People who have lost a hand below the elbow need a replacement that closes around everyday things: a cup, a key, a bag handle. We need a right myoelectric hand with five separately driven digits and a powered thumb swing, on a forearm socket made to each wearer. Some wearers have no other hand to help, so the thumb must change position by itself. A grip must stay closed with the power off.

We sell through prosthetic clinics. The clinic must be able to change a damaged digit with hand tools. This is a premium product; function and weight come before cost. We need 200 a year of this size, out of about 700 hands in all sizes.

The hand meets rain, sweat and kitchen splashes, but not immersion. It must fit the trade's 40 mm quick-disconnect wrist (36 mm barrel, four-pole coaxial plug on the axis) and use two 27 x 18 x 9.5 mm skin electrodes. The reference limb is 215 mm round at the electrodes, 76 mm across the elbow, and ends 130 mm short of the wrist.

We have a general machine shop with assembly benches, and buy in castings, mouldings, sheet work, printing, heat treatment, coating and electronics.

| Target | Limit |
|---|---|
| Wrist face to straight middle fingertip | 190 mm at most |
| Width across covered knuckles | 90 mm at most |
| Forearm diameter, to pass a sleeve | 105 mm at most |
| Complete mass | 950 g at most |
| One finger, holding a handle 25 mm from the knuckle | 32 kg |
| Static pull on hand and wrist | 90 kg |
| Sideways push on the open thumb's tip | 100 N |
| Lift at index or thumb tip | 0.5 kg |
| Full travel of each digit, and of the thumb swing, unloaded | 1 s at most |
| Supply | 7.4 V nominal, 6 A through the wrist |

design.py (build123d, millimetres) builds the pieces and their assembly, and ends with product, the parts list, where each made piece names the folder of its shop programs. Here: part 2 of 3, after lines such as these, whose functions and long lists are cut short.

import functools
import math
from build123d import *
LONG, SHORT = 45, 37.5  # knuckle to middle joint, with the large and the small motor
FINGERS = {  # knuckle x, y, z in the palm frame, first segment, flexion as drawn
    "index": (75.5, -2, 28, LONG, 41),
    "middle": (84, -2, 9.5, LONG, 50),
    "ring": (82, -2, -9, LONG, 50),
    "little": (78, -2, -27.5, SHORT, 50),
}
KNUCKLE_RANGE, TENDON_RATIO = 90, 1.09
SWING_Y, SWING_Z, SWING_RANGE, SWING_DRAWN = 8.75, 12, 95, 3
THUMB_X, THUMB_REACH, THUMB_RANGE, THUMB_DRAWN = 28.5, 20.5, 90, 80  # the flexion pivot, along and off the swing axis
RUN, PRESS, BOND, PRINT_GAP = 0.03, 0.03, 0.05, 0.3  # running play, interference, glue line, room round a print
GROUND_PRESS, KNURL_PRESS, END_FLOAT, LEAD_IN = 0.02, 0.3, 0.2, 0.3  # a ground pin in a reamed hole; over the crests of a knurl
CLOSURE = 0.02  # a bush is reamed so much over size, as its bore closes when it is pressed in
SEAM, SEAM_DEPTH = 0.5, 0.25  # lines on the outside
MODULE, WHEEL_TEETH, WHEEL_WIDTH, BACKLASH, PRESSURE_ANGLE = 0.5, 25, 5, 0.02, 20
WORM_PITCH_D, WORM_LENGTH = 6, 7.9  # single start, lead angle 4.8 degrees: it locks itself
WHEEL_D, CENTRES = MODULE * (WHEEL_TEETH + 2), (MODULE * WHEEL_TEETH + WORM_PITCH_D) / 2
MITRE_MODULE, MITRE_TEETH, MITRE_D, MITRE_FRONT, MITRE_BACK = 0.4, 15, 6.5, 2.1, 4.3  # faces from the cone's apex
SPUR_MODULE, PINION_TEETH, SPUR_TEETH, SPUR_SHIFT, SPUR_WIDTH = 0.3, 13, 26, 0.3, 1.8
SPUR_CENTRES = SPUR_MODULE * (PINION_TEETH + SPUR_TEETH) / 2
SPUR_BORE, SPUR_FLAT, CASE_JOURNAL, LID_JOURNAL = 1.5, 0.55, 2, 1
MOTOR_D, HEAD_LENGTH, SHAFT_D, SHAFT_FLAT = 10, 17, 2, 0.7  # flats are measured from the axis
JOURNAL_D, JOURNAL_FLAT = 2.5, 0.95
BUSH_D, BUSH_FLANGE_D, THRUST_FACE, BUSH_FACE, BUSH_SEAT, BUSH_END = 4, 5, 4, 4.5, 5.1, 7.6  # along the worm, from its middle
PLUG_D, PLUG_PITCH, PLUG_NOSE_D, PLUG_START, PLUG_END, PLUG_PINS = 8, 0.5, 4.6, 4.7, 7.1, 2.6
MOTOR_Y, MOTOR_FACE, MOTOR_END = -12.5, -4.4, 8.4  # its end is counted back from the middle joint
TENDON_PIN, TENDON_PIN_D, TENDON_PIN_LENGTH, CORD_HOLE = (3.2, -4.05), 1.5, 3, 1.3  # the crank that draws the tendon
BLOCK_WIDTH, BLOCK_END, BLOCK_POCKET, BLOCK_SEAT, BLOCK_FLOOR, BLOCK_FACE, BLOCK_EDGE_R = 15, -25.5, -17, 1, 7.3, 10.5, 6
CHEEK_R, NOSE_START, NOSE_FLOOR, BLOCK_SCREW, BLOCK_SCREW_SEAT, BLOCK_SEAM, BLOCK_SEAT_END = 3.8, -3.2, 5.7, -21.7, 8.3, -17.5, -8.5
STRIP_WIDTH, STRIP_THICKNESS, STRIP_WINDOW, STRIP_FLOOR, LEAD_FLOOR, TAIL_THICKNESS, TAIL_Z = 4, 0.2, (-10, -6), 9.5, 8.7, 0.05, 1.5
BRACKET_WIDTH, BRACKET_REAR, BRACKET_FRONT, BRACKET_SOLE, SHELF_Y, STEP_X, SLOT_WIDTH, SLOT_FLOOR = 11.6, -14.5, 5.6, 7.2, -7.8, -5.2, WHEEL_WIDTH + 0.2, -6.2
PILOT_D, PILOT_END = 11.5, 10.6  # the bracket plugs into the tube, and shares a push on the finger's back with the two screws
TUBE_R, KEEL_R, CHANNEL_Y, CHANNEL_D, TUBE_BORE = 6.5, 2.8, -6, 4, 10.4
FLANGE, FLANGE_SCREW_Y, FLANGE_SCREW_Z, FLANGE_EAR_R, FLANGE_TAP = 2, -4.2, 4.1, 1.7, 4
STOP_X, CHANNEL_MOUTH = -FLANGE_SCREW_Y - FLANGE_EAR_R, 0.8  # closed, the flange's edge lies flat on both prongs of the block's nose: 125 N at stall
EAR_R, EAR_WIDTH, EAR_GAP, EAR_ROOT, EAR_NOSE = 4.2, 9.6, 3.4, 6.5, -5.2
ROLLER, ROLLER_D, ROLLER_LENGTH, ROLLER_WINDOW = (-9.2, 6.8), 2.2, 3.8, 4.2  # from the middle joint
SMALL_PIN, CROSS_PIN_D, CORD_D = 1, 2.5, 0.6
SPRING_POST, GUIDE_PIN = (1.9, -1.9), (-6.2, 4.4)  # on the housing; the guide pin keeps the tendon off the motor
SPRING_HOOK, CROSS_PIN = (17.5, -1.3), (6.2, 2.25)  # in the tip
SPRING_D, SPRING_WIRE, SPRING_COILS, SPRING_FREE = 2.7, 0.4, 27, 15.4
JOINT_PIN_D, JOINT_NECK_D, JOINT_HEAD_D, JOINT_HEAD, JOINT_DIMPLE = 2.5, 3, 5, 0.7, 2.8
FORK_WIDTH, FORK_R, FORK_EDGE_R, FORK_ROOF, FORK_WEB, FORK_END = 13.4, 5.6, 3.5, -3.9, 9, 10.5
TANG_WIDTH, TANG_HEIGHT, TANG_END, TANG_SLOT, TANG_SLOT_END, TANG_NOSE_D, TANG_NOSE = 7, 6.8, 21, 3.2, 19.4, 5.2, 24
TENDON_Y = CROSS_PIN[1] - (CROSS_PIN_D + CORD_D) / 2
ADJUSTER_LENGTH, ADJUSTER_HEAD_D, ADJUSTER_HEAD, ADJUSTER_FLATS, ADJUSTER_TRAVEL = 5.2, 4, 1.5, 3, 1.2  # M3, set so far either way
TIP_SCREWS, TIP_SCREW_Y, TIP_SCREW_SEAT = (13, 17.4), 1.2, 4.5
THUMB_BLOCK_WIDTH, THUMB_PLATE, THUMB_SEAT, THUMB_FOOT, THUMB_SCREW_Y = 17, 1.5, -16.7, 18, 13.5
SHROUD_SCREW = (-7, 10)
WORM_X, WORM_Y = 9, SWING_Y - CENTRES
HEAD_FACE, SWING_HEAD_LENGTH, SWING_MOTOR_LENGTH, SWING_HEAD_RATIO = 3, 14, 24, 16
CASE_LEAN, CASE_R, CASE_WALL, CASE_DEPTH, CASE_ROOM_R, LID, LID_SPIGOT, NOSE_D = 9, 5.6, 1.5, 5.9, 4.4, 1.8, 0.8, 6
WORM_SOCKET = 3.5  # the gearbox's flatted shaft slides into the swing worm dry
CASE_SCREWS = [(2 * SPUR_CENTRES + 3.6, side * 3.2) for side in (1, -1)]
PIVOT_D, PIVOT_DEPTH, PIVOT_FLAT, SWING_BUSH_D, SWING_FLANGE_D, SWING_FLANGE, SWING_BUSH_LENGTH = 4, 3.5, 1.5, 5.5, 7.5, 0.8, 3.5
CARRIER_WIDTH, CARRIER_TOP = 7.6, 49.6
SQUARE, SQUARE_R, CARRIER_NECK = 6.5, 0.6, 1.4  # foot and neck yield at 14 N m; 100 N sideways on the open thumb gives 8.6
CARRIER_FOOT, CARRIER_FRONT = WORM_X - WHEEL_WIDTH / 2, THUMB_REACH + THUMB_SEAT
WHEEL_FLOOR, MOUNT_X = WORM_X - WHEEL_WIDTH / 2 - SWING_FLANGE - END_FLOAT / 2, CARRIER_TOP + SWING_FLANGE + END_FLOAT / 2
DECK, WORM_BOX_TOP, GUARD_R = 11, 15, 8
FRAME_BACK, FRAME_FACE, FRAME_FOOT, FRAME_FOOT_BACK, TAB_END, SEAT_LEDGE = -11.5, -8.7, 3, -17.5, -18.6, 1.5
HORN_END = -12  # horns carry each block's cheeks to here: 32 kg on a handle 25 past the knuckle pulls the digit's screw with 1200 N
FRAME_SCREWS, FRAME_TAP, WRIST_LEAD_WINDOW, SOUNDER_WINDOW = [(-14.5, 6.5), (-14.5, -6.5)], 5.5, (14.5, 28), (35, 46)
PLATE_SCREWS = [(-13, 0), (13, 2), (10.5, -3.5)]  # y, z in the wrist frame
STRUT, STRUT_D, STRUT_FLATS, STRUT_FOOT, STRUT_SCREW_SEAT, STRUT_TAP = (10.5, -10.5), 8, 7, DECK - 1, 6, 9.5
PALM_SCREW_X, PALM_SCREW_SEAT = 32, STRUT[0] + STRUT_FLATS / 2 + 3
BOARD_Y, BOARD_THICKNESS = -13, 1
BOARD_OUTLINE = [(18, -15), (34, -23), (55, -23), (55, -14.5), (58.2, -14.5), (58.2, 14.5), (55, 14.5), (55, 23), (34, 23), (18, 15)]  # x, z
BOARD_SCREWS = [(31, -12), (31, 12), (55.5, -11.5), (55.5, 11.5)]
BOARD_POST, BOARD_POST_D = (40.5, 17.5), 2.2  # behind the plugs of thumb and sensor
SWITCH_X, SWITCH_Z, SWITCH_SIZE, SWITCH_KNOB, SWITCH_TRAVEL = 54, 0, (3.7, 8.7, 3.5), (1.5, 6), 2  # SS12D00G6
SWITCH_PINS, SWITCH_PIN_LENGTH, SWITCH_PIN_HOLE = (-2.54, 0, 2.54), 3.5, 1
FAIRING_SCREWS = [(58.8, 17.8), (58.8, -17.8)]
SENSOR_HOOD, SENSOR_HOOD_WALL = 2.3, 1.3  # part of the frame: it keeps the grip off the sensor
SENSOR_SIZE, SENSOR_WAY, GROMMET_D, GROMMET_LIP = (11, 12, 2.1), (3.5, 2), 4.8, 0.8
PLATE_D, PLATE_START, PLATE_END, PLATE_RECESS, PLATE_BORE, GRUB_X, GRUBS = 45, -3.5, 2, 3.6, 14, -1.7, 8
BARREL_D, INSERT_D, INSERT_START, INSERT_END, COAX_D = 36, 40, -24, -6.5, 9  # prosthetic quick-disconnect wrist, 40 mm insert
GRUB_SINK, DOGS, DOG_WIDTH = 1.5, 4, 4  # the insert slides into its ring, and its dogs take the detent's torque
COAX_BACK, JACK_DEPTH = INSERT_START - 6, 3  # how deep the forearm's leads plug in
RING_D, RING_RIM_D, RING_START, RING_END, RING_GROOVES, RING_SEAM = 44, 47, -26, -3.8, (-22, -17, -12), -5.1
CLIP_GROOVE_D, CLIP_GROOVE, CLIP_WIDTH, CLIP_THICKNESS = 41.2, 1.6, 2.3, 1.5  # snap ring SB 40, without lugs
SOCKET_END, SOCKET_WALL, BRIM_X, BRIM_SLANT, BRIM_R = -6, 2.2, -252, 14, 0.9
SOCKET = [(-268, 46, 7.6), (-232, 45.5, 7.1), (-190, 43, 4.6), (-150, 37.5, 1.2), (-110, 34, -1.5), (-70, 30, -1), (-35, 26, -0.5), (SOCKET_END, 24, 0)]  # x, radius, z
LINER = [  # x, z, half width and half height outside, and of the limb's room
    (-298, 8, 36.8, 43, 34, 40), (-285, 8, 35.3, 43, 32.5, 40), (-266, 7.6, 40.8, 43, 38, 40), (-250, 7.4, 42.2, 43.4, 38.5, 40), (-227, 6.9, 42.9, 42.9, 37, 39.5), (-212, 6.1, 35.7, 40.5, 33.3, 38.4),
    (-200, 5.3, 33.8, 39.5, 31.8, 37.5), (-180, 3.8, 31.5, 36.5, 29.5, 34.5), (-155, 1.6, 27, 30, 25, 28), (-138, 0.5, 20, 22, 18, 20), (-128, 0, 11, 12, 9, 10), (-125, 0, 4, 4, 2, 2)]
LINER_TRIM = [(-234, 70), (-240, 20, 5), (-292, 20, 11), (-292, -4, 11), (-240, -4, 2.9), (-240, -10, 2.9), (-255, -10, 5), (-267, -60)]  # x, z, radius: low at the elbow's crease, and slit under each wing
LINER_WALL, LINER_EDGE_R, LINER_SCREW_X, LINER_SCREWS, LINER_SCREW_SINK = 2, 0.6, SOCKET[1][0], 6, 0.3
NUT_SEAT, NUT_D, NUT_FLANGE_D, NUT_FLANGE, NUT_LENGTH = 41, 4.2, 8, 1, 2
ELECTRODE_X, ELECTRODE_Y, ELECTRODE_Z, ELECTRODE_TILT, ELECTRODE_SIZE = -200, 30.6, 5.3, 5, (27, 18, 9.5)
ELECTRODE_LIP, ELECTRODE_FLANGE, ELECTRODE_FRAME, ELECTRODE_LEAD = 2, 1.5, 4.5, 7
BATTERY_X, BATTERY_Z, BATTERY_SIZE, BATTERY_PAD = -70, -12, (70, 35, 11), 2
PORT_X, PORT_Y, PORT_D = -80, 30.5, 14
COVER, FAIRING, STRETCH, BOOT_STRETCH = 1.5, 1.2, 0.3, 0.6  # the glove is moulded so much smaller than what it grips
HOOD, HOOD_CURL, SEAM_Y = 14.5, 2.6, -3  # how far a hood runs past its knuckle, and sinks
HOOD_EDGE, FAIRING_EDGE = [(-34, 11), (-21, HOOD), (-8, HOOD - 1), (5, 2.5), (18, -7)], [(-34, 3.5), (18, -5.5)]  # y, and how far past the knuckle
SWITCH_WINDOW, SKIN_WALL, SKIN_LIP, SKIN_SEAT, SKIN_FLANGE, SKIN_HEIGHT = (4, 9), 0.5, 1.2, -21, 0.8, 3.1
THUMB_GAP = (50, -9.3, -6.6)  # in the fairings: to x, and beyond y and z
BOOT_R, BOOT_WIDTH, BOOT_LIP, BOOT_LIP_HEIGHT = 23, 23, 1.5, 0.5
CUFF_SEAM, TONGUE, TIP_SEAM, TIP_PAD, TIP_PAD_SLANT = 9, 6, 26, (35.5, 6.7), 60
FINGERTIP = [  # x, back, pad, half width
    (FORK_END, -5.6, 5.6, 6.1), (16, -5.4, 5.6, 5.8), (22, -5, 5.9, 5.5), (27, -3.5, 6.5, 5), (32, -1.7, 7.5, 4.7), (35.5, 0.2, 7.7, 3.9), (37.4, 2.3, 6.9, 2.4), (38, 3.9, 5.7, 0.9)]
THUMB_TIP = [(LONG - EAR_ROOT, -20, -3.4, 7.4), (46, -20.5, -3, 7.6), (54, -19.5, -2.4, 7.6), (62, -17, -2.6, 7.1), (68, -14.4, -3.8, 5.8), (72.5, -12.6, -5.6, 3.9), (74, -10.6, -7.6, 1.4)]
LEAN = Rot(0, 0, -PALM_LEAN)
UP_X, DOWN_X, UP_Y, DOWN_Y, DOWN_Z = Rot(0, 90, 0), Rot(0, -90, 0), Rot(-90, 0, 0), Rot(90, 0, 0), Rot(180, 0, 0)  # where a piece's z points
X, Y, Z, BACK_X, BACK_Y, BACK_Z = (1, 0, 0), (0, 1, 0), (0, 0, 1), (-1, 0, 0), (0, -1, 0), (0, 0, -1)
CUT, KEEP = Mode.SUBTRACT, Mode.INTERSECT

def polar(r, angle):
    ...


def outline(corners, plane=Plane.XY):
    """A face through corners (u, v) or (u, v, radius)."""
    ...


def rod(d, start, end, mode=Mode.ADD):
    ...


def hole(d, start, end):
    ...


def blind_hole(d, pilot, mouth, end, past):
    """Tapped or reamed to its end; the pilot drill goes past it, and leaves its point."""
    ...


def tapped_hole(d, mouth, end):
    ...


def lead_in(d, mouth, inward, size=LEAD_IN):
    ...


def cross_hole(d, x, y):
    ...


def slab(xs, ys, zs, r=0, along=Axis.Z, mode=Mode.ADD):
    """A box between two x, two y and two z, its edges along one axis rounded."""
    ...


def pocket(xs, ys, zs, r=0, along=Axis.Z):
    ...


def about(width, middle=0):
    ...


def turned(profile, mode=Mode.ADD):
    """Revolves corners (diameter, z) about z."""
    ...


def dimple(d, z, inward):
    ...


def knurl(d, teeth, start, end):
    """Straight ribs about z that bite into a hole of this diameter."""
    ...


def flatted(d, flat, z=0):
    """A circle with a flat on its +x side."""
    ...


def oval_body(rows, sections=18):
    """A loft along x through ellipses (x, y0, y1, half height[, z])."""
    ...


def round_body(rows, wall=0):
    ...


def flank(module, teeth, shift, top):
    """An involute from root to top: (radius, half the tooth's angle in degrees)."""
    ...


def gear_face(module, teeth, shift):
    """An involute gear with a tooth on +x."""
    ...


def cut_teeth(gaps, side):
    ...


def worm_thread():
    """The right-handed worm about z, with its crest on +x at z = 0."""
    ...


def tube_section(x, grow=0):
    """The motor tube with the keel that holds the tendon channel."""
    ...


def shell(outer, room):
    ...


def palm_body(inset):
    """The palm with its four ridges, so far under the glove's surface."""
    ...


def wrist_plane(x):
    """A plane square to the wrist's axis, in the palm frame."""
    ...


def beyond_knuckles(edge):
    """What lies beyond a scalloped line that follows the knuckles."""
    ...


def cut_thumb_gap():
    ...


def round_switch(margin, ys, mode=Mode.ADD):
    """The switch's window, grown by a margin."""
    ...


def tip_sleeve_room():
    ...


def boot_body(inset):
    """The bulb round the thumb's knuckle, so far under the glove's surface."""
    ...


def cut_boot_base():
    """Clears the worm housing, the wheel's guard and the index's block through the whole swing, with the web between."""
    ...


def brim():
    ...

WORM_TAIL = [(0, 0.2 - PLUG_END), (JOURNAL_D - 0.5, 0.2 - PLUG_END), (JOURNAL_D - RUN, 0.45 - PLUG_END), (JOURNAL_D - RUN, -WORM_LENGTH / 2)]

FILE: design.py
def make_mitre_gear():
    """Its cone's apex is the origin, its back toward -z, a gap on +x."""
    pitch_r = MITRE_MODULE * MITRE_TEETH / 2
    side = flank(MITRE_MODULE, MITRE_TEETH * math.sqrt(2), 0, pitch_r * math.sqrt(2) + 1.5 * MITRE_MODULE)
    half_step = 180 / MITRE_TEETH / math.sqrt(2)
    back_cone = Plane((0, 0, -2 * pitch_r), x_dir=(1, 0, 1), z_dir=(-1, 0, 1))
    with BuildSketch() as gap:
        with BuildLine():
            left, right = (Spline(*[polar(r, way * (half_step - a)) for r, a in side]) for way in (1, -1))
            Line(left @ 0, right @ 0)
            Line(left @ 1, right @ 1)
            add([left, right])
        make_face()
    tooth_gap = Solid.make_loft([(back_cone * gap.face()).outer_wire().transform_geometry(Matrix([[f, 0, 0, 0], [0, f, 0, 0], [0, 0, f, 0]])) for f in (0.5, 1.25)], ruled=True)
    face_slope = math.tan(math.pi / 4 + math.atan(math.sqrt(2) / MITRE_TEETH))
    with BuildPart() as gear:
        turned([(0, -MITRE_FRONT), (2 * MITRE_FRONT * face_slope, -MITRE_FRONT), (MITRE_D, -MITRE_D / 2 / face_slope), (MITRE_D, -MITRE_BACK), (0, -MITRE_BACK)])
        add([Rot(0, 0, k * 360 / MITRE_TEETH) * tooth_gap for k in range(MITRE_TEETH)], mode=CUT)
        extrude(flatted(SHAFT_D, SHAFT_FLAT), -MITRE_BACK, mode=CUT)
    return gear.part


BUSH = [(JOURNAL_D + CLOSURE, BUSH_FACE), (BUSH_FLANGE_D, BUSH_FACE), (BUSH_FLANGE_D, BUSH_SEAT), (BUSH_D + PRESS, BUSH_SEAT), (BUSH_D + PRESS, BUSH_END - LEAD_IN), (BUSH_D - LEAD_IN, BUSH_END),
        (JOURNAL_D + CLOSURE, BUSH_END)]
PLUG = [(JOURNAL_D, THRUST_FACE), (PLUG_NOSE_D, THRUST_FACE), (PLUG_NOSE_D, PLUG_START), (PLUG_D - 2 * LEAD_IN, PLUG_START), (PLUG_D, PLUG_START + LEAD_IN), (PLUG_D, PLUG_END), (JOURNAL_D, PLUG_END)]
ADJUSTER = [(CORD_HOLE, -ADJUSTER_LENGTH), (2.4, -ADJUSTER_LENGTH), (3, LEAD_IN - ADJUSTER_LENGTH), (3, -1), (2.3, -1), (2.3, 0), (ADJUSTER_HEAD_D, 0), (ADJUSTER_HEAD_D, ADJUSTER_HEAD), (CORD_HOLE, ADJUSTER_HEAD)]
JOINT_TIP = EAR_GAP / 2
JOINT_PIN = [(0, JOINT_TIP), (JOINT_PIN_D - LEAD_IN, JOINT_TIP), (JOINT_PIN_D + GROUND_PRESS, JOINT_TIP + LEAD_IN), (JOINT_PIN_D + GROUND_PRESS, EAR_WIDTH / 2), (JOINT_NECK_D - RUN, EAR_WIDTH / 2),
             (JOINT_NECK_D - RUN, FORK_WIDTH / 2 + 0.1), (JOINT_HEAD_D, FORK_WIDTH / 2 + 0.1), (JOINT_HEAD_D, FORK_WIDTH / 2 + JOINT_HEAD), (0, FORK_WIDTH / 2 + JOINT_HEAD)]


def make_worm_bush():
    with BuildPart() as bush:
        turned(BUSH)
    return bush.part


def make_thrust_washer():
    """Takes the worm's thrust in closing."""
    with BuildPart() as washer:
        turned([(JOURNAL_D + 0.1, THRUST_FACE), (BUSH_FLANGE_D, THRUST_FACE), (BUSH_FLANGE_D, BUSH_FACE), (JOURNAL_D + 0.1, BUSH_FACE)])
    return washer.part


def make_thrust_plug():
    """Screwed in until the worm has 0.1 of end float."""
    with BuildPart() as plug:
        turned(PLUG)
        for y in (PLUG_PINS, -PLUG_PINS):
            hole(1, (0, y, PLUG_END - 1.2), (0, y, PLUG_END))  # for a pin spanner
    return plug.part


def make_gearmotor(length=LONG):
    """Planetary head and motor, their face on z = 0."""
    end = MOTOR_FACE + MOTOR_END - length
    with BuildPart() as case:
        turned([(0, -3), (SHAFT_D, -3), (SHAFT_D, 0), (MOTOR_D - 0.6, 0), (MOTOR_D, -0.3), (MOTOR_D, 0.2 - HEAD_LENGTH), (MOTOR_D - 0.4, -HEAD_LENGTH), (MOTOR_D, -0.2 - HEAD_LENGTH),
                (MOTOR_D, end + 2), (MOTOR_D - 4, end + 2), (MOTOR_D - 4, end), (0, end)])
    return case.part


def make_small_gearmotor():
    return make_gearmotor(SHORT)


def unit_shaft(d, flat, inside, flat_from, end):
    """The shaft of a bought motor or gearbox, whose face is z = 0."""
    with BuildPart() as shaft:
        rod(d - RUN, (0, 0, -inside), (0, 0, end))
        chamfer(shaft.edges().sort_by(Axis.Z)[-1], d / 10)
        pocket((flat - RUN, d), about(2 * d), flat_from)
    return shaft.part


def make_gearmotor_shaft():
    apex = CENTRES + MOTOR_FACE
    return unit_shaft(SHAFT_D, SHAFT_FLAT, 3, (apex - MITRE_BACK, apex), apex - MITRE_FRONT)


def make_motor_housing(length=LONG):
    with BuildPart() as housing:
        extrude(tube_section(BRACKET_FRONT), length, dir=(1, 0, 0))
        reach, wide = -STOP_X, BRACKET_WIDTH / 2
        extrude(outline([(MOTOR_Y, -wide), (reach, -wide, FLANGE_EAR_R), (reach, wide, FLANGE_EAR_R), (MOTOR_Y, wide)], Plane.YZ.offset(BRACKET_FRONT)), FLANGE, dir=(1, 0, 0))
        end = [(-2, -10), (-2, -TUBE_R - 0.1), (EAR_R, EAR_NOSE), (EAR_R, EAR_R, EAR_R - 0.1), (-4.6, EAR_R, 2.1), (-7.4, 7.6), (-7.4, 12), (10, 12), (10, -10)]
        extrude(Pos(length, MOTOR_Y) * outline(end), 10, both=True, mode=CUT)
        for side in (1, -1):
            pocket((length - EAR_ROOT, 60), (-25, 0), (side * EAR_WIDTH / 2, side * 10))
            hole(1.7, (0, FLANGE_SCREW_Y, side * FLANGE_SCREW_Z), (10, FLANGE_SCREW_Y, side * FLANGE_SCREW_Z))
        pocket((length - EAR_ROOT, 60), (-25, 0), about(EAR_GAP))
        pocket((length + ROLLER[0] - 3.5, 60), (MOTOR_Y + 4, 0), about(ROLLER_WINDOW), 1.6, Axis.Y)  # window for the roller
        hole(TUBE_BORE, (0, MOTOR_Y, 0), (length - MOTOR_END + 0.7, MOTOR_Y, 0))
        hole(PILOT_D, (0, MOTOR_Y, 0), (PILOT_END + END_FLOAT, MOTOR_Y, 0))
        lead_in(PILOT_D, (BRACKET_FRONT, MOTOR_Y, 0), X)
        hole(CHANNEL_D, (0, CHANNEL_Y, 0), (length + ROLLER[0], CHANNEL_Y, 0))
        lead_in(CHANNEL_D, (BRACKET_FRONT, CHANNEL_Y, 0), X, CHANNEL_MOUTH)
        cross_hole(JOINT_PIN_D, length, MOTOR_Y)
        for x, y in (ROLLER, GUIDE_PIN, SPRING_POST):
            cross_hole(SMALL_PIN + BOND, length + x, MOTOR_Y + y)
    return housing.part


def make_short_housing():
    return make_motor_housing(SHORT)


def make_roller():
    half, bore = ROLLER_LENGTH / 2, SMALL_PIN + 0.05
    with BuildPart() as roller:
        turned([(bore, -half), (ROLLER_D, -half), (ROLLER_D, half), (bore, half)])
    return roller.part


def make_tip_core():
    inside = EAR_WIDTH + 0.2
    with BuildPart() as core:
        slab((-FORK_R, FORK_END), about(2 * FORK_R), about(FORK_WIDTH), FORK_EDGE_R, Axis.X)
        slab((-FORK_R, 30), about(2 * FORK_R), about(20), FORK_R - 0.1, Axis.Z, KEEP)
        slab((FORK_END, TANG_END), about(TANG_HEIGHT), about(TANG_WIDTH), 1.5, Axis.X)
        pocket((-10, EAR_R + 0.05), about(20), about(inside))  # the roof's edge meets the ears when the finger is straight
        pocket((0, FORK_WEB), (FORK_ROOF, 10), about(inside), 1.6, Axis.X)
        pocket((0, FORK_END + 1.5), about(TANG_HEIGHT - 0.2), about(TANG_SLOT), 1.55, Axis.X)
        rod(TANG_NOSE_D, (TANG_END, TENDON_Y, 0), (TANG_NOSE, TENDON_Y, 0))
        pocket((FORK_END, TANG_SLOT_END), about(20), about(TANG_SLOT), 1.05, Axis.Y)
        hole(3, (TANG_SLOT_END - 2, TENDON_Y, 0), (TANG_NOSE, TENDON_Y, 0))  # M3
        cross_hole(JOINT_NECK_D, 0, 0)
        cross_hole(CROSS_PIN_D + BOND, *CROSS_PIN)
        cross_hole(SMALL_PIN + BOND, *SPRING_HOOK)
        for x in TIP_SCREWS:
            cross_hole(1.6, x, TIP_SCREW_Y)  # M1.6
    return core.part


def make_joint_pin():
    """Pressed into the ear up to its neck, on which the tip's fork turns."""
    with BuildPart() as pin:
        turned(JOINT_PIN)
        dimple(JOINT_DIMPLE, JOINT_PIN[-1][1], -1)
    return pin.part


def make_tendon_adjuster():
    """A hollow screw: the tendon's two ends are knotted behind its head, and a turn outward takes up 0.5."""
    with BuildPart() as adjuster:
        turned(ADJUSTER)
        for side in (1, -1):
            pocket((side * ADJUSTER_FLATS / 2, side * 5), about(10), (0, ADJUSTER_HEAD))
    return adjuster.part


def spring_ends(angle):
    """Post and hook of the return spring, from the middle joint at this angle."""
    return Vector(SPRING_POST), Vector(SPRING_HOOK).rotate(Axis.Z, angle)


def spring_length(finger="middle"):
    """Between the wire centres of the hooks, which lie behind their pins."""
    post, hook = spring_ends(TENDON_RATIO * FINGERS[finger][4])
    return round((hook - post).length + SMALL_PIN + SPRING_WIRE, 2)


def make_return_spring():
    r, length = (SPRING_D - SPRING_WIRE) / 2, spring_length()
    with BuildPart() as spring:
        turned([(2 * r - 1.1 * SPRING_WIRE, 2 * r), (SPRING_D, 2 * r), (SPRING_D, length - 2 * r), (2 * r - 1.1 * SPRING_WIRE, length - 2 * r)])
        for end, inward in ((0, 1), (length, -1)):
            eye = r - 0.01
            with BuildLine(Plane.XZ):
                leg = Line((-eye, end + inward * SPRING_D), (-eye, end + inward * eye))
                JernArc(leg @ 1, leg % 1, eye, inward * 210)
            with BuildSketch(Plane(leg @ 0, z_dir=leg % 0)):
                Circle(SPRING_WIRE / 2)
            sweep()
    return spring.part


def make_fingertip():
    head_end = TANG_NOSE + 2 * ADJUSTER_TRAVEL + ADJUSTER_HEAD
    with BuildPart() as seam:
        slab(about(SEAM, TIP_SEAM), about(20), about(20))
        add(tip_sleeve_room(), mode=CUT)
    with BuildPart() as cap:
        add(oval_body(FINGERTIP))
        add(seam.part, mode=CUT)
        split(bisect_by=Plane(TIP_PAD, z_dir=polar(-1, TIP_PAD_SLANT)))  # flat pad
        pocket((0, TANG_END + 0.5), about(TANG_HEIGHT + PRINT_GAP), about(TANG_WIDTH + PRINT_GAP), 1.5, Axis.X)
        for d, end, y in ((TANG_NOSE_D, TANG_NOSE, TENDON_Y), (ADJUSTER_HEAD_D + PRINT_GAP, head_end, TENDON_Y), (3, head_end + 3.5, TENDON_Y + 0.5)):  # nose, adjuster and knot
            hole(d + PRINT_GAP, (TANG_END, y, 0), (end + PRINT_GAP, y, 0))
        for x in TIP_SCREWS:
            hole(1.8, (x, TIP_SCREW_Y, 0), (x, TIP_SCREW_Y, 10))
            hole(3.5, (x, TIP_SCREW_Y, TIP_SCREW_SEAT), (x, TIP_SCREW_Y, 10))
    return cap.part


def make_thumb_tip():
    """Slides over the housing's ears, and its tongue between them."""
    root = LONG - EAR_ROOT
    with BuildPart() as ears:
        for side in (1, -1):
            slab((0, LONG + EAR_R + PRINT_GAP), (-25, MOTOR_Y + EAR_R + PRINT_GAP / 2), (side * (EAR_GAP - PRINT_GAP) / 2, side * (EAR_WIDTH + PRINT_GAP) / 2))
        slab((0, root + 3), (MOTOR_Y + 3, MOTOR_Y + 7), about(EAR_WIDTH + PRINT_GAP))
        extrude(tube_section(0, PRINT_GAP / 2), 60, dir=X, mode=KEEP)
    with BuildPart() as cap:
        add(oval_body(THUMB_TIP))
        add(ears.part, mode=CUT)
        cross_hole(JOINT_NECK_D + 0.2, LONG, MOTOR_Y)
        for side in (1, -1):
            hole(JOINT_HEAD_D + PRINT_GAP, (LONG, MOTOR_Y, side * (FORK_WIDTH / 2 + 0.1)), (LONG, MOTOR_Y, side * 10))
    return cap.part


def make_palm_shroud():
    """The half of the thumb's shroud on the palm's side."""
    side = THUMB_BLOCK_WIDTH / 2
    with BuildPart() as shroud:
        add(shell(boot_body(COVER), boot_body(COVER + FAIRING)))
        rod(6, (*SHROUD_SCREW, side), (*SHROUD_SCREW, side + 1))
        cut_boot_base()
        extrude(outline([(40, -30), (2, -24), (2, -15), (5, -8), (4, 2.5), (-3.2, 6.5), (-4.2, 30), (40, 30)]), 20, both=True, mode=CUT)
        split(bisect_by=Plane.XY.offset(0.1))
        with Locations((*SHROUD_SCREW, BOOT_WIDTH / 2 - COVER)):
            CounterSinkHole(1.1, 2.3, counter_sink_angle=90)
    return shroud.part


def make_back_shroud():
    half = make_palm_shroud()
    with BuildPart() as shroud:
        mirror(half, about=Plane.XY)
    return shroud.part


# ================================================================ thumb swing
def make_thumb_carrier():
    """Its z is the swing axis, its x points to the thumb."""
    seat = THUMB_X + LEAD_FLOOR
    with BuildPart() as carrier:
        side = [(-CARRIER_FRONT, CARRIER_FOOT), (CARRIER_FRONT, CARRIER_FOOT), (CARRIER_FRONT, WORM_BOX_TOP), (CARRIER_NECK, WORM_BOX_TOP + 3, 3.5), (CARRIER_NECK, seat - 2, 3.5), (CARRIER_FRONT, seat),
                (CARRIER_FRONT, CARRIER_TOP), (-CARRIER_FRONT, CARRIER_TOP)]
        extrude(outline([(x, max(z, CARRIER_FOOT + WHEEL_WIDTH + END_FLOAT), *r) for x, z, *r in side], Plane.XZ), CARRIER_WIDTH / 2, both=True)
        slab(about(SQUARE), about(SQUARE), (CARRIER_FOOT, WORM_BOX_TOP), SQUARE_R)  # square foot
        for end, inward in ((CARRIER_FOOT, 1), (CARRIER_TOP, -1)):
            blind_hole(PIVOT_D, PIVOT_D - 0.2, (0, 0, end), (0, 0, end + inward * (PIVOT_DEPTH + 0.2)), 0.6)
            lead_in(PIVOT_D, (0, 0, end), (0, 0, inward))
        hole(3.2, (-10, 0, THUMB_X + THUMB_SCREW_Y), (10, 0, THUMB_X + THUMB_SCREW_Y))
    return carrier.part


def make_swing_wheel():
    """One of two like halves, keyed on the carrier's square foot and bonded there in mesh with a master worm."""
    with BuildPart() as wheel:
        rod(WHEEL_D, (0, 0, 0), (0, 0, WHEEL_WIDTH / 2))
        cut_teeth(range(WHEEL_TEETH), 1)
        pocket(about(SQUARE + BOND), about(SQUARE + BOND), (0, WHEEL_WIDTH), SQUARE_R)
    return wheel.part


def make_swing_worm():
    """Its tail runs in the thrust plug; the gearbox's shaft carries and turns its other end."""
    half = WORM_LENGTH / 2
    with BuildPart() as worm:
        turned([*WORM_TAIL, (JOURNAL_D - RUN, 0), (0, 0)])
        add(worm_thread())
        blind_hole(2 * JOURNAL_FLAT - 0.1, 2 * JOURNAL_FLAT - 0.1, (0, 0, half), (0, 0, half - WORM_SOCKET), 1)
        extrude(flatted(JOURNAL_D, JOURNAL_FLAT, half), WORM_SOCKET, dir=BACK_Z, mode=CUT)
        lead_in(JOURNAL_D, (0, 0, half), BACK_Z)
    return worm.part


def pivot_profile(pressed, running):
    return [(0, -pressed), (PIVOT_D - 0.4, -pressed), (PIVOT_D + GROUND_PRESS, 0.4 - pressed), (PIVOT_D + GROUND_PRESS, -0.1), (PIVOT_D - RUN, 0), (PIVOT_D - RUN, running - 0.4), (PIVOT_D - 0.6, running), (0, running)]


SPIGOT = pivot_profile(PIVOT_DEPTH, SWING_FLANGE + SWING_BUSH_LENGTH)
TOP_PIVOT = pivot_profile(PIVOT_DEPTH, SWING_FLANGE + SWING_BUSH_LENGTH + SENSOR_SIZE[2] + 0.3)
SWING_BUSH = [(PIVOT_D + CLOSURE, -SWING_FLANGE), (SWING_FLANGE_D, -SWING_FLANGE), (SWING_FLANGE_D, 0), (SWING_BUSH_D + PRESS, 0), (SWING_BUSH_D + PRESS, SWING_BUSH_LENGTH - 0.5), (SWING_BUSH_D - LEAD_IN, SWING_BUSH_LENGTH - 0.1),
              (PIVOT_D + CLOSURE, SWING_BUSH_LENGTH - 0.1)]


def make_spigot():
    with BuildPart() as spigot:
        turned(SPIGOT)
    return spigot.part


def make_top_pivot():
    with BuildPart() as pivot:
        turned(TOP_PIVOT)
        pocket((PIVOT_FLAT - RUN, 5), about(6), (SWING_FLANGE + SWING_BUSH_LENGTH, 20))  # turns the sensor
    return pivot.part


def make_swing_bush():
    with BuildPart() as bush:
        turned(SWING_BUSH)
    return bush.part


def make_sensor():
    wide, long, thick = SENSOR_SIZE
    with BuildPart() as case:
        slab(about(wide), (-wide / 2, long - wide / 2), (0, thick), 2)
        cross_hole(6, 0, 0)
    return case.part


def make_sensor_rotor():
    with BuildPart() as rotor:
        rod(6 - RUN, (0, 0, 0.1), (0, 0, SENSOR_SIZE[2]))
        extrude(flatted(PIVOT_D, PIVOT_FLAT), 5, mode=CUT)
    return rotor.part


def spur(teeth, shift):
    with BuildPart() as gear:
        extrude(gear_face(SPUR_MODULE, teeth, shift), SPUR_WIDTH, dir=(0, 0, 1))
        extrude(flatted(SPUR_BORE, SPUR_FLAT), SPUR_WIDTH, mode=CUT)
    return gear.part


def make_transfer_pinion():
    return spur(PINION_TEETH, SPUR_SHIFT)


def make_transfer_gear():
    return spur(SPUR_TEETH, -SPUR_SHIFT)


LAYSHAFT = [(0, 0.1), (CASE_JOURNAL - RUN, 0.1), (CASE_JOURNAL - RUN, CASE_WALL + 0.2), (SPUR_BORE - RUN, CASE_WALL + 0.2), (SPUR_BORE - RUN, CASE_DEPTH - 0.1),
            (LID_JOURNAL - RUN, CASE_DEPTH - 0.1), (LID_JOURNAL - RUN, CASE_DEPTH + LID - 0.1), (0, CASE_DEPTH + LID - 0.1)]


def make_layshaft():
    with BuildPart() as shaft:
        turned(LAYSHAFT)
        pocket((SPUR_FLAT - RUN, 3), about(3), (CASE_WALL + 0.2, 10))
    return shaft.part


def case_outline(z):
    """The gearbox's axis is the origin, the motor's lies on +x."""
    far = CASE_SCREWS[0][0] + 2
    return outline([(-CASE_R, -CASE_R, CASE_R - 0.1), (far, -CASE_R, 2), (far, CASE_R, 2), (-CASE_R, CASE_R, CASE_R - 0.1)], Plane.XY.offset(z))


def make_transfer_case():
    with BuildPart() as case:
        extrude(case_outline(0), CASE_DEPTH + LID_SPIGOT, dir=(0, 0, 1))
        pocket((-CASE_ROOM_R, SPUR_CENTRES + CASE_ROOM_R), about(2 * CASE_ROOM_R), (CASE_WALL, 10), CASE_ROOM_R - 0.1)
        pocket((SPUR_CENTRES, 2 * SPUR_CENTRES + NOSE_D / 2 + 0.1), about(NOSE_D + 0.2), (CASE_WALL, 10), NOSE_D / 2)
        for x in (0, 2 * SPUR_CENTRES):
            cross_hole(NOSE_D, x, 0)
            lead_in(NOSE_D, (x, 0, 0), Z)
        cross_hole(CASE_JOURNAL, SPUR_CENTRES, 0)
        for x, y in CASE_SCREWS:
            cross_hole(1.6, x, y)  # M1.6
    return case.part


def make_transfer_lid():
    """Its spigot sits in the gear room, and lines up the layshaft's two bearings."""
    r = CASE_ROOM_R - RUN / 2
    with BuildPart() as lid:
        extrude(case_outline(LID_SPIGOT), LID - LID_SPIGOT, dir=(0, 0, 1))
        slab((-r, SPUR_CENTRES + r), about(2 * r), (0, LID_SPIGOT), r - 0.1)
        cross_hole(LID_JOURNAL, SPUR_CENTRES, 0)
        for x, y in CASE_SCREWS:
            cross_hole(1.7, x, y)
    return lid.part


def make_swing_motor():
    with BuildPart() as case:
        turned([(0, -3), (SPUR_BORE, -3), (SPUR_BORE, CASE_WALL), (NOSE_D - RUN, CASE_WALL), (NOSE_D - RUN, 0), (MOTOR_D, 0), (MOTOR_D, 2 - SWING_MOTOR_LENGTH), (MOTOR_D - 2, 2 - SWING_MOTOR_LENGTH),
                (MOTOR_D - 2, -SWING_MOTOR_LENGTH), (0, -SWING_MOTOR_LENGTH)])
    return case.part


def make_swing_gearbox():
    """The planetary head, its input face on z = 0."""
    with BuildPart() as case:
        turned([(SPUR_BORE, -7), (SPUR_BORE, CASE_WALL), (NOSE_D - RUN, CASE_WALL), (NOSE_D - RUN, 0), (MOTOR_D, 0), (MOTOR_D, 0.3 - SWING_HEAD_LENGTH), (MOTOR_D - 0.6, -SWING_HEAD_LENGTH),
                (JOURNAL_D, -SWING_HEAD_LENGTH), (JOURNAL_D, -7)])
    return case.part


def make_swing_motor_shaft():
    return unit_shaft(SPUR_BORE, SPUR_FLAT, 3, (CASE_WALL + 0.2, 10), CASE_WALL + 0.2 + SPUR_WIDTH)


def make_gearbox_input():
    return unit_shaft(SPUR_BORE, SPUR_FLAT, 6.9, (CASE_DEPTH - 0.2 - SPUR_WIDTH, 10), CASE_DEPTH - 0.2)


def make_gearbox_output():
    worm = SWING_Z - HEAD_FACE - WORM_LENGTH / 2
    return unit_shaft(JOURNAL_D, JOURNAL_FLAT, 7, (worm - END_FLOAT, 30), worm + WORM_SOCKET - END_FLOAT)


# ================================================================ chassis, in the palm frame
def along_wrist(x, y, z):
    """A point of the wrist frame in the palm frame."""
    return (LEAN.inverse() * Pos(x, y, z)).position

def make_platform():
    box_end, slot = SWING_Z + GUARD_R, about(2 * CASE_R + 2, WORM_Y - 0.4)
    with BuildPart() as platform:
        rim = [(FRAME_FOOT_BACK, -10, 3), (slot[0], -10, 1), (slot[0], HEAD_FACE - 4, 2.1), (slot[1], HEAD_FACE - 4, 2.1), (slot[1], -16, 1), (13, -16, 3), (SWING_Y + GUARD_R, -10, 3),
               (SWING_Y + GUARD_R, box_end, GUARD_R), (WORM_Y - 5.2, box_end, 1), (FRAME_FACE, 10, 3), (FRAME_FOOT_BACK, 10, 3)]
        extrude(outline(rim, Plane.YZ.offset(-3)), WORM_BOX_TOP + 3, dir=(1, 0, 0))
        slab((DECK, 20), (-30, WORM_Y - 6), about(60), mode=CUT)
        extrude(outline([(WORM_Y + 6, -20), (30, -20), (30, 30), (WORM_Y + 3.2, 30), (WORM_Y + 3.2, SWING_Z), (WORM_Y + 6, SWING_Z)], Plane.YZ.offset(DECK)), 10, dir=(1, 0, 0), mode=CUT)
        slab((DECK, 20), about(60), (-30, HEAD_FACE - 4), mode=CUT)
        split(bisect_by=wrist_plane(PLATE_END))
        with BuildSketch(Plane.YZ.offset(WHEEL_FLOOR)):
            with Locations((SWING_Y, SWING_Z)):
                Circle(WHEEL_D / 2 + 0.25)
        extrude(amount=WORM_BOX_TOP, mode=CUT)
        hole(SWING_BUSH_D, (-5, SWING_Y, SWING_Z), (DECK, SWING_Y, SWING_Z))
        lead_in(SWING_BUSH_D, (WHEEL_FLOOR, SWING_Y, SWING_Z), BACK_X)
        for d, z0, z1 in ((MOTOR_D + BOND, -20, HEAD_FACE), (BUSH_D, 0, SWING_Z), (PLUG_D - PLUG_PITCH, SWING_Z - BUSH_SEAT, 25), (PLUG_D, SWING_Z + PLUG_START - 1, 25)):
            hole(d, (WORM_X, WORM_Y, z0), (WORM_X, WORM_Y, z1))
        pocket((STRUT_FOOT, 20), about(STRUT_FLATS + RUN, STRUT[0]), (-30, STRUT[1] + STRUT_D / 2 + 0.2), 2.1, Axis.X)  # clocks the strut by its flats
        hole(4.2, (-5, *STRUT), (DECK, *STRUT))
        hole(7.9, (-5, *STRUT), (STRUT_SCREW_SEAT, *STRUT))  # ISO 7380 M4 head
        for y, z in FRAME_SCREWS:
            hole(3, (-5, y, z), (DECK, y, z))  # M3
        for y, z in PLATE_SCREWS:
            hole(3, along_wrist(0, y, z), along_wrist(16, y, z))  # M3
    return platform.part


def shelf_front():
    """The finger shelf's edge, from the index down: a bay for each gear bracket, between two horns."""
    bay, side = BRACKET_WIDTH / 2 + 0.2, BLOCK_WIDTH / 2
    knuckles = [(x, z) for x, _, z, _, _ in FINGERS.values()]
    (first, top), (last, bottom) = knuckles[0], knuckles[-1]
    edge = [(first + TAB_END - 2, top + side), (first + HORN_END, top + side)]
    for (x, z), (next_x, next_z) in zip(knuckles, [*knuckles[1:], knuckles[-1]]):
        edge += [(x + HORN_END, z + bay), (x + TAB_END, z + bay, 3.1), (x + TAB_END, z - bay, 3.1), (x + HORN_END, z - bay)]
        if next_x != x:
            step = z - side - 0.2 if next_x > x else next_z + side + 0.2
            edge += [(x + HORN_END, step), (next_x + HORN_END, step)]
    return [*edge, (last + HORN_END, bottom - side), (last + TAB_END - 2, bottom - side)]


def make_palm_frame():
    seats = [(x + BLOCK_END, x + TAB_END, y + BLOCK_SEAT, z) for x, y, z, _, _ in FINGERS.values()]
    seat_y, half = seats[0][2], BLOCK_WIDTH / 2 + 0.05
    top, bottom = seats[0][3] + 5.5, seats[-1][3] - 5.5
    front = [(seats[0][1], top)]
    for (_, xa, _, za), (_, xb, _, zb) in zip(seats, seats[1:]):
        front += [(xa, za - half + 1, 3.1), (xb, zb + half - 1, 3.1)]
    front += [(seats[-1][1], bottom)]
    with BuildPart() as frame:
        extrude(outline([(DECK, -10), (DECK, 10), (20, 10, 5), (MOUNT_X, 24, 3.2), (MOUNT_X, top), *front, (MOUNT_X, bottom), (MOUNT_X, -24, 3.2), (20, -10, 5)], Plane.XZ.offset(-FRAME_BACK)), FRAME_FACE - FRAME_BACK, dir=(0, 1, 0))
        extrude(outline([(MOUNT_X, top), *shelf_front(), (MOUNT_X, bottom)], Plane.XZ.offset(-FRAME_FACE)), seat_y + SEAT_LEDGE - FRAME_FACE, dir=(0, 1, 0))  # finger shelf
        for start, _, _, z in seats:
            pocket((max(start - 2.2, MOUNT_X + SWING_BUSH_LENGTH) if abs(z) < 15 else MOUNT_X - 3, 80), (seat_y, 10), (z - half, z + half), 2.1, Axis.Y)
        room = SENSOR_SIZE[0] / 2 + 0.1
        hood, hood_r = room + SENSOR_HOOD_WALL, 2.1 + SENSOR_HOOD_WALL
        mount = [(seat_y, STRUT[1] - STRUT_D / 2), (SWING_Y + hood, STRUT[1] - STRUT_D / 2, 5), (SWING_Y + hood, SWING_Z + hood, hood_r), (seat_y, SWING_Z + hood)]
        extrude(outline(mount, Plane.YZ.offset(MOUNT_X)), SWING_BUSH_LENGTH, dir=(1, 0, 0))  # upper mount of thumb and strut
        arch = [(-2, -hood), (hood, -hood, hood_r), (hood, hood, hood_r), (-2, hood), (-2, room), (room, room, 2.1), (room, -room, 2.1), (-2, -room)]
        extrude(Pos(0, SWING_Y, SWING_Z) * outline(arch, Plane.YZ.offset(MOUNT_X + SWING_BUSH_LENGTH)), SENSOR_HOOD, dir=(1, 0, 0))
        slab((DECK, DECK + FRAME_FOOT), (FRAME_FOOT_BACK, FRAME_BACK), about(20))
        pocket(about(3.6, SWITCH_X), (BOARD_Y, BOARD_Y + SWITCH_PIN_LENGTH), about(9, SWITCH_Z), 1.6, Axis.Y)  # 1 clear of the switch's pins
        pocket(WRIST_LEAD_WINDOW, (-15, -5), about(9), 3.1, Axis.Y)  # the wrist lead's plug passes it edgewise
        pocket(SOUNDER_WINDOW, (-15, -5), about(22), 3.5, Axis.Y)
        for x, z in BOARD_SCREWS:
            rod(4.5, (x, BOARD_Y, z), (x, FRAME_BACK, z))
            tapped_hole(2, (x, BOARD_Y, z), (x, BOARD_Y + FRAME_TAP, z))
        x, z = BOARD_POST
        rod(BOARD_POST_D, (x, BOARD_Y, z), (x, FRAME_BACK, z))
        for x, z in FAIRING_SCREWS:
            tapped_hole(2, (x, FRAME_BACK, z), (x, FRAME_BACK + FRAME_TAP, z))
        for x, _, z, _, _ in FINGERS.values():
            hole(3, (x + BLOCK_SCREW, FRAME_BACK, z), (x + BLOCK_SCREW, 5, z))  # M3
        for y, z in FRAME_SCREWS:
            hole(3.2, (0, y, z), (16, y, z))
        hole(SWING_BUSH_D, (45, SWING_Y, SWING_Z), (60, SWING_Y, SWING_Z))
        for d, place in ((4.2, STRUT), (3.2, SENSOR_WAY)):
            hole(d, (45, *place), (MOUNT_X + SWING_BUSH_LENGTH, *place))
    return frame.part


def make_grommet():
    wall = SWING_BUSH_LENGTH
    with BuildPart() as grommet:
        turned([(1.2, -GROMMET_LIP), (GROMMET_D - 1, -GROMMET_LIP), (GROMMET_D, 0), (3.3, 0), (3.3, wall), (GROMMET_D, wall), (GROMMET_D - 1, wall + GROMMET_LIP), (1.2, wall + GROMMET_LIP)])
    return grommet.part


STRUT_LENGTH = MOUNT_X - STRUT_FOOT


def make_palm_strut():
    """The chassis's tie, with a steel M4 screw at each end."""
    with BuildPart() as strut:
        rod(STRUT_D, (0, 0, 0), (0, 0, STRUT_LENGTH))
        slab(about(10), about(STRUT_FLATS), (0, STRUT_LENGTH), mode=KEEP)  # the fairing's boss bears on one flat
        tapped_hole(4, (0, 0, 0), (0, 0, STRUT_TAP))
        tapped_hole(4, (0, 0, STRUT_LENGTH), (0, 0, STRUT_LENGTH - STRUT_TAP))
        hole(3, (0, -5, PALM_SCREW_X - STRUT_FOOT), (0, 5, PALM_SCREW_X - STRUT_FOOT))  # M3
    return strut.part


def fairing(start):
    """The hard shell under the glove, from so far off the wrist plate."""
    with BuildPart() as wall:
        add(shell(palm_body(COVER - PRESS), palm_body(COVER + FAIRING)))
        split(bisect_by=wrist_plane(PLATE_END + start))
    return wall.part


def make_back_fairing():
    with BuildPart() as bosses:
        for x, z in FAIRING_SCREWS:
            rod(6.2, (x, FRAME_BACK, z), (x, -30, z))
        slab((6, DECK - 1), (FRAME_FOOT_BACK - 0.1, -30), about(10), 1, Axis.Y)  # bears on the platform, so that a knock stays off the board
        round_switch(SKIN_LIP + FAIRING, (BOARD_Y - BOARD_THICKNESS - SWITCH_SIZE[2] - PRINT_GAP, -30))  # well round the switch
        add(palm_body(COVER + FAIRING / 2), mode=KEEP)
    with BuildPart() as back:
        add(fairing(0.3))
        split(bisect_by=Plane.XZ.offset(0.1 - SEAM_Y))
        add(beyond_knuckles(FAIRING_EDGE), mode=CUT)
        cut_thumb_gap()
        pocket((MOUNT_X, 120), (FINGERS["index"][1] - CHEEK_R - 0.5, 0), (FINGERS["index"][2], 50))  # clears the index's block
        for x, _, z, _, _ in (FINGERS["index"], FINGERS["little"]):
            pocket((MOUNT_X + 0.5, x + HORN_END + 1), (FRAME_FACE - PRINT_GAP, 0), (z, 2 * z))  # clears the outer horns
        add(bosses.part)
        round_switch(0, (-30, BOARD_Y), CUT)
        round_switch(SKIN_LIP - 0.1, (-30, SKIN_SEAT), CUT)
        for x, z in FAIRING_SCREWS:
            hole(2.3, (x, 0, z), (x, -30, z))
            hole(4.3, (x, FRAME_BACK - 2, z), (x, -30, z))
    return back.part


def make_palm_fairing():
    y, z = STRUT
    (ring_x, _, ring_z, *_), (little_x, _, little_z, *_) = FINGERS["ring"], FINGERS["little"]
    ring_end, little_end, side = ring_x + BLOCK_END - 0.5, little_x + BLOCK_END - 3, BLOCK_WIDTH / 2 + 0.1
    front = [(little_end, -50), (little_end, little_z + side, 2), (ring_end + TONGUE, little_z + side, 1), (ring_end + TONGUE, ring_z - side, 1), (ring_end, ring_z - side, 2), (ring_end, 50), (120, 50), (120, -50)]
    with BuildPart() as inner:
        rod(8.4, (PALM_SCREW_X, y + STRUT_FLATS / 2, z), (PALM_SCREW_X, 30, z))
        add(palm_body(COVER + FAIRING / 2), mode=KEEP)
    with BuildPart() as seam:
        with Locations(wrist_plane(PLATE_END + CUFF_SEAM)):
            Box(80, 80, SEAM)
        add(palm_body(COVER + SEAM_DEPTH), mode=CUT)
    with BuildPart() as palm:
        add(fairing(0.3))
        split(bisect_by=Plane.XZ.offset(-0.1 - SEAM_Y), keep=Keep.BOTTOM)
        extrude(outline(front, Plane.XZ), 40, both=True, mode=CUT)  # follows the blocks, with a tongue between them
        pocket((-20, 120), (-20, 40), (THUMB_GAP[2], 50))
        add(inner.part)
        add(seam.part, mode=CUT)
        hole(3.3, (PALM_SCREW_X, y, z), (PALM_SCREW_X, 30, z))
        hole(6.1, (PALM_SCREW_X, PALM_SCREW_SEAT, z), (PALM_SCREW_X, 30, z))
    return palm.part


def make_control_board():
    """Its x is the palm's x, its y the palm's z; the parts face the back of the hand."""
    with BuildPart() as board:
        extrude(outline([(*corner, 1) for corner in BOARD_OUTLINE]), BOARD_THICKNESS, dir=(0, 0, 1))
        for x, y in BOARD_SCREWS:
            cross_hole(2.2, x, y)
        for y in SWITCH_PINS:
            cross_hole(SWITCH_PIN_HOLE, SWITCH_X, SWITCH_Z + y)
    return board.part


def make_switch():
    wide, long, high = SWITCH_SIZE
    with BuildPart() as case:
        slab(about(wide), about(long), (0, high))
        pocket(about(SWITCH_KNOB[0] + 0.1), about(SWITCH_KNOB[0] + SWITCH_TRAVEL), (high - 2, high))
        for y in SWITCH_PINS:
            slab(about(0.3), about(0.5, y), (-SWITCH_PIN_LENGTH, 0))
    return case.part


def make_switch_slider():
    with BuildPart() as slider:
        slab(about(SWITCH_KNOB[0]), about(SWITCH_KNOB[0]), (SWITCH_SIZE[2] - 2, SWITCH_SIZE[2] + SWITCH_KNOB[1]))
    return slider.part


# ================================================================ wrist and socket
WRIST_PLATE = [(BARREL_D + 2 * LEAD_IN, PLATE_START), (PLATE_D - 0.8, PLATE_START), (PLATE_D, PLATE_START + 0.4), (PLATE_D, PLATE_END - 0.4), (PLATE_D - 0.8, PLATE_END), (PLATE_BORE, PLATE_END),
               (PLATE_BORE, PLATE_START + PLATE_RECESS), (BARREL_D, PLATE_START + PLATE_RECESS), (BARREL_D, PLATE_START + LEAD_IN)]


def make_wrist_plate():
    """Its z is the wrist's x."""
    with BuildPart() as plate:
        turned(WRIST_PLATE)
        for y, z in PLATE_SCREWS:
            cross_hole(3.2, -z, y)
        for k in range(GRUBS):
            hole(2, (*polar(15, k * 360 / GRUBS), GRUB_X), (*polar(25, k * 360 / GRUBS), GRUB_X))  # M2
    return plate.part


def make_wrist_barrel():
    """The hand's half of the quick-disconnect wrist, with its ring of balls and a seat for each set screw."""
    top, hollow = PLATE_START + PLATE_RECESS, BARREL_D - 2 * GRUB_SINK - 0.6
    with BuildPart() as barrel:
        turned([(COAX_D, INSERT_START + 3), (BARREL_D - 2, INSERT_START + 3), (BARREL_D - RUN, INSERT_START + 4), (BARREL_D - RUN, top), (hollow, top), (hollow, top - 4), (COAX_D, top - 4)])
        for k in range(GRUBS):
            hole(2.05, (*polar(BARREL_D / 2 - GRUB_SINK, k * 360 / GRUBS), GRUB_X), (*polar(25, k * 360 / GRUBS), GRUB_X))
        with Locations((0, 0, INSERT_START + 8)), PolarLocations(BARREL_D / 2 - 0.6, 20):
            Sphere(1.5)
    return barrel.part


def make_wrist_insert():
    with BuildPart() as insert:
        race = about(3.2, INSERT_START + 8)
        turned([(COAX_D, INSERT_START), (INSERT_D - 1, INSERT_START), (INSERT_D - RUN, INSERT_START + 1), (INSERT_D - RUN, INSERT_END), (BARREL_D, INSERT_END), (BARREL_D, race[1]), (BARREL_D + 2, race[1] - 0.8),
                (BARREL_D + 2, race[0] + 0.8), (BARREL_D, race[0]), (BARREL_D, INSERT_START + 3), (COAX_D, INSERT_START + 3)])
        with BuildSketch(Plane.XY.offset(INSERT_START)), PolarLocations(INSERT_D / 2 - 2.2, DOGS):
            RectangleRounded(3, DOG_WIDTH - BOND, 0.3)
        extrude(amount=RING_START + END_FLOAT - INSERT_START)
        chamfer(insert.edges().group_by(Axis.Z)[0], 0.25)
        with Locations((0, 0, INSERT_START + 3)), PolarLocations(14, 24):
            Box(4, 1.6, 2, mode=CUT)  # castellations for the detent
    return insert.part


def make_coax_plug():
    with BuildPart() as plug:
        turned([(0, COAX_BACK), (16, COAX_BACK), (16, INSERT_START), (COAX_D + PRESS, INSERT_START), (COAX_D + PRESS, INSERT_START + 2.8), (5, INSERT_START + 2.8), (5, -9), (0, -9)])
        for x, y in ((-1, 0), (-4, 4), (-4, -4)):  # keyed sockets of the supply and the two electrodes
            pocket(about(2.6, x), about(3.4, y), (COAX_BACK, COAX_BACK + JACK_DEPTH), 0.5)
    return plug.part


def make_coax_socket():
    with BuildPart() as socket:
        turned([(5.05, INSERT_START + 3), (COAX_D + PRESS, INSERT_START + 3), (COAX_D + PRESS, -5), (0, -5), (0, -8.9), (5.05, -8.9)])
    return socket.part


def make_retaining_ring():
    with BuildPart() as ring:
        bore = CLIP_GROOVE_D - 2 * CLIP_WIDTH
        turned([(bore, INSERT_END), (CLIP_GROOVE_D, INSERT_END), (CLIP_GROOVE_D, INSERT_END + CLIP_THICKNESS), (bore, INSERT_END + CLIP_THICKNESS)])
        pocket((0, 30), about(7), (-10, 0))
    return ring.part


RING = [(INSERT_D - 4, RING_START), (RING_D - 1, RING_START), (RING_D, RING_START + 0.5), (RING_D, SOCKET_END), (RING_RIM_D, SOCKET_END), (RING_RIM_D, RING_END - 0.5), (RING_RIM_D - 1, RING_END),
        (INSERT_D + 1, RING_END), (INSERT_D, RING_END - 0.5), (INSERT_D, INSERT_START), (INSERT_D - 4, INSERT_START)]


def make_lamination_ring():
    with BuildPart() as ring:
        turned(RING)
        for z in RING_GROOVES:  # key for the resin
            turned([(RING_D - 1.2, z), (RING_D + 1, z), (RING_D + 1, z + 2), (RING_D - 1.2, z + 2)], CUT)
        near, far = about(SEAM, RING_SEAM)
        turned([(RING_RIM_D - 2 * SEAM_DEPTH, near), (RING_RIM_D + 1, near), (RING_RIM_D + 1, far), (RING_RIM_D - 2 * SEAM_DEPTH, far)], CUT)
        hole(CLIP_GROOVE_D, (0, 0, INSERT_END), (0, 0, INSERT_END + CLIP_GROOVE))
        with BuildSketch(Plane.XY.offset(RING_START)), PolarLocations(INSERT_D / 2 - 2.4, DOGS):  # notches in the ledge, for the insert's dogs
            RectangleRounded(6, DOG_WIDTH, 1.1)
        extrude(amount=INSERT_START + END_FLOAT - RING_START, mode=CUT)
    return ring.part


BRIM_SCREWS = [Pos(LINER_SCREW_X, 0, SOCKET[1][2]) * Rot(k * 360 / LINER_SCREWS, 0, 0) * UP_Y for k in range(LINER_SCREWS)]  # z points outward
BRIM_SEAT = SOCKET[1][1] - 0.1 - LINER_SCREW_SINK
ELECTRODES = [Pos(ELECTRODE_X, 0, ELECTRODE_Z) * Rot(side, 0, 0) * Pos(0, ELECTRODE_Y) * Rot(0, 0, -ELECTRODE_TILT) * UP_Y for side in (0, 180)]


def brim_edges(part):
    return part.faces().filter_by(brim()).sort_by(Axis.X)[0].edges()


def make_outer_socket():
    long, wide, _ = BATTERY_SIZE
    with BuildPart() as inner:
        slab(about(long - 10, BATTERY_X), about(80), (BATTERY_Z - BATTERY_PAD - 1.5, BATTERY_Z - BATTERY_PAD))  # flat for the battery
        rod(60, (RING_START, 0, 0), (SOCKET_END, 0, 0))
        rod(PORT_D + 7, (PORT_X, PORT_Y - 5, 0), (PORT_X, 40, 0))
        add(round_body(SOCKET, SOCKET_WALL / 2), mode=KEEP)
    with BuildPart() as socket:
        add(shell(round_body(SOCKET), round_body(SOCKET, SOCKET_WALL)))
        add(inner.part)
        split(bisect_by=brim())
        fillet(brim_edges(socket), BRIM_R)
        hole(RING_D + PRINT_GAP, (RING_START - 1, 0, 0), (0, 0, 0))
        for x in RING_GROOVES:  # with the ring's grooves they cast three keys of resin
            hole(RING_D + PRINT_GAP + 1.2, (x, 0, 0), (x + 2, 0, 0))
        hole(PORT_D + PRINT_GAP, (PORT_X, 20, 0), (PORT_X, 40, 0))
        hole(PORT_D + 3.4, (PORT_X, PORT_Y - 1.5, 0), (PORT_X, 40, 0))
        with Locations(*BRIM_SCREWS), Locations((0, 0, BRIM_SEAT + 1)):
            CounterBoreHole(1.6, 3, 1, 5)
    return socket.part


def make_inner_socket():
    long, wide, thick = ELECTRODE_SIZE
    outside = [(x, -half, half, high, z) for x, z, half, high, _, _ in LINER]
    room = [(x - LINER_WALL * (half < 20), -half, half, high, z) for x, z, _, _, half, high in LINER]
    with BuildPart() as liner:
        add(shell(oval_body(outside, 30), oval_body(room, 30)))
        extrude(outline([*LINER_TRIM, (-320, -60), (-320, 70)], Plane.XZ), 60, both=True, mode=CUT)
        skins = liner.faces().sort_by(SortBy.AREA)[-2:]
        fillet([edge for edge in skins.edges() if edge.bounding_box().max.X < LINER_TRIM[0][0]], LINER_EDGE_R)
        for margin, start, end, mode in ((2 * ELECTRODE_LIP, 0, ELECTRODE_FRAME, Mode.ADD), (ELECTRODE_LIP + PRINT_GAP / 2, -5, ELECTRODE_FLANGE, CUT), (PRINT_GAP / 2, 0, 2 * thick, CUT)):
            with BuildSketch(*[place * Pos(0, 0, start) for place in ELECTRODES]):  # frame, shoulder and window of each electrode
                RectangleRounded(long + 2 * margin, wide + 2 * margin, 3 + margin)
            extrude(amount=end - start, mode=mode)
        for place in BRIM_SCREWS:
            for d, reach in ((NUT_D, 50), (NUT_FLANGE_D + PRINT_GAP, NUT_SEAT)):
                hole(d, (place * Pos(0, 0, 20)).position, (place * Pos(0, 0, reach)).position)
    return liner.part


def make_brim_nut():
    with BuildPart() as nut:
        turned([(3, -NUT_FLANGE), (NUT_FLANGE_D - 1, -NUT_FLANGE), (NUT_FLANGE_D, 0), (NUT_D - RUN, 0), (NUT_D - RUN, NUT_LENGTH), (3, NUT_LENGTH)])
        knurl(NUT_D, 12, 0, NUT_LENGTH - 0.5)
    return nut.part


def make_battery_pad():
    long, wide, _ = BATTERY_SIZE
    with BuildPart() as pad:
        slab(about(long - 12), about(wide - 5), (-BATTERY_PAD, 0), 3)
    return pad.part
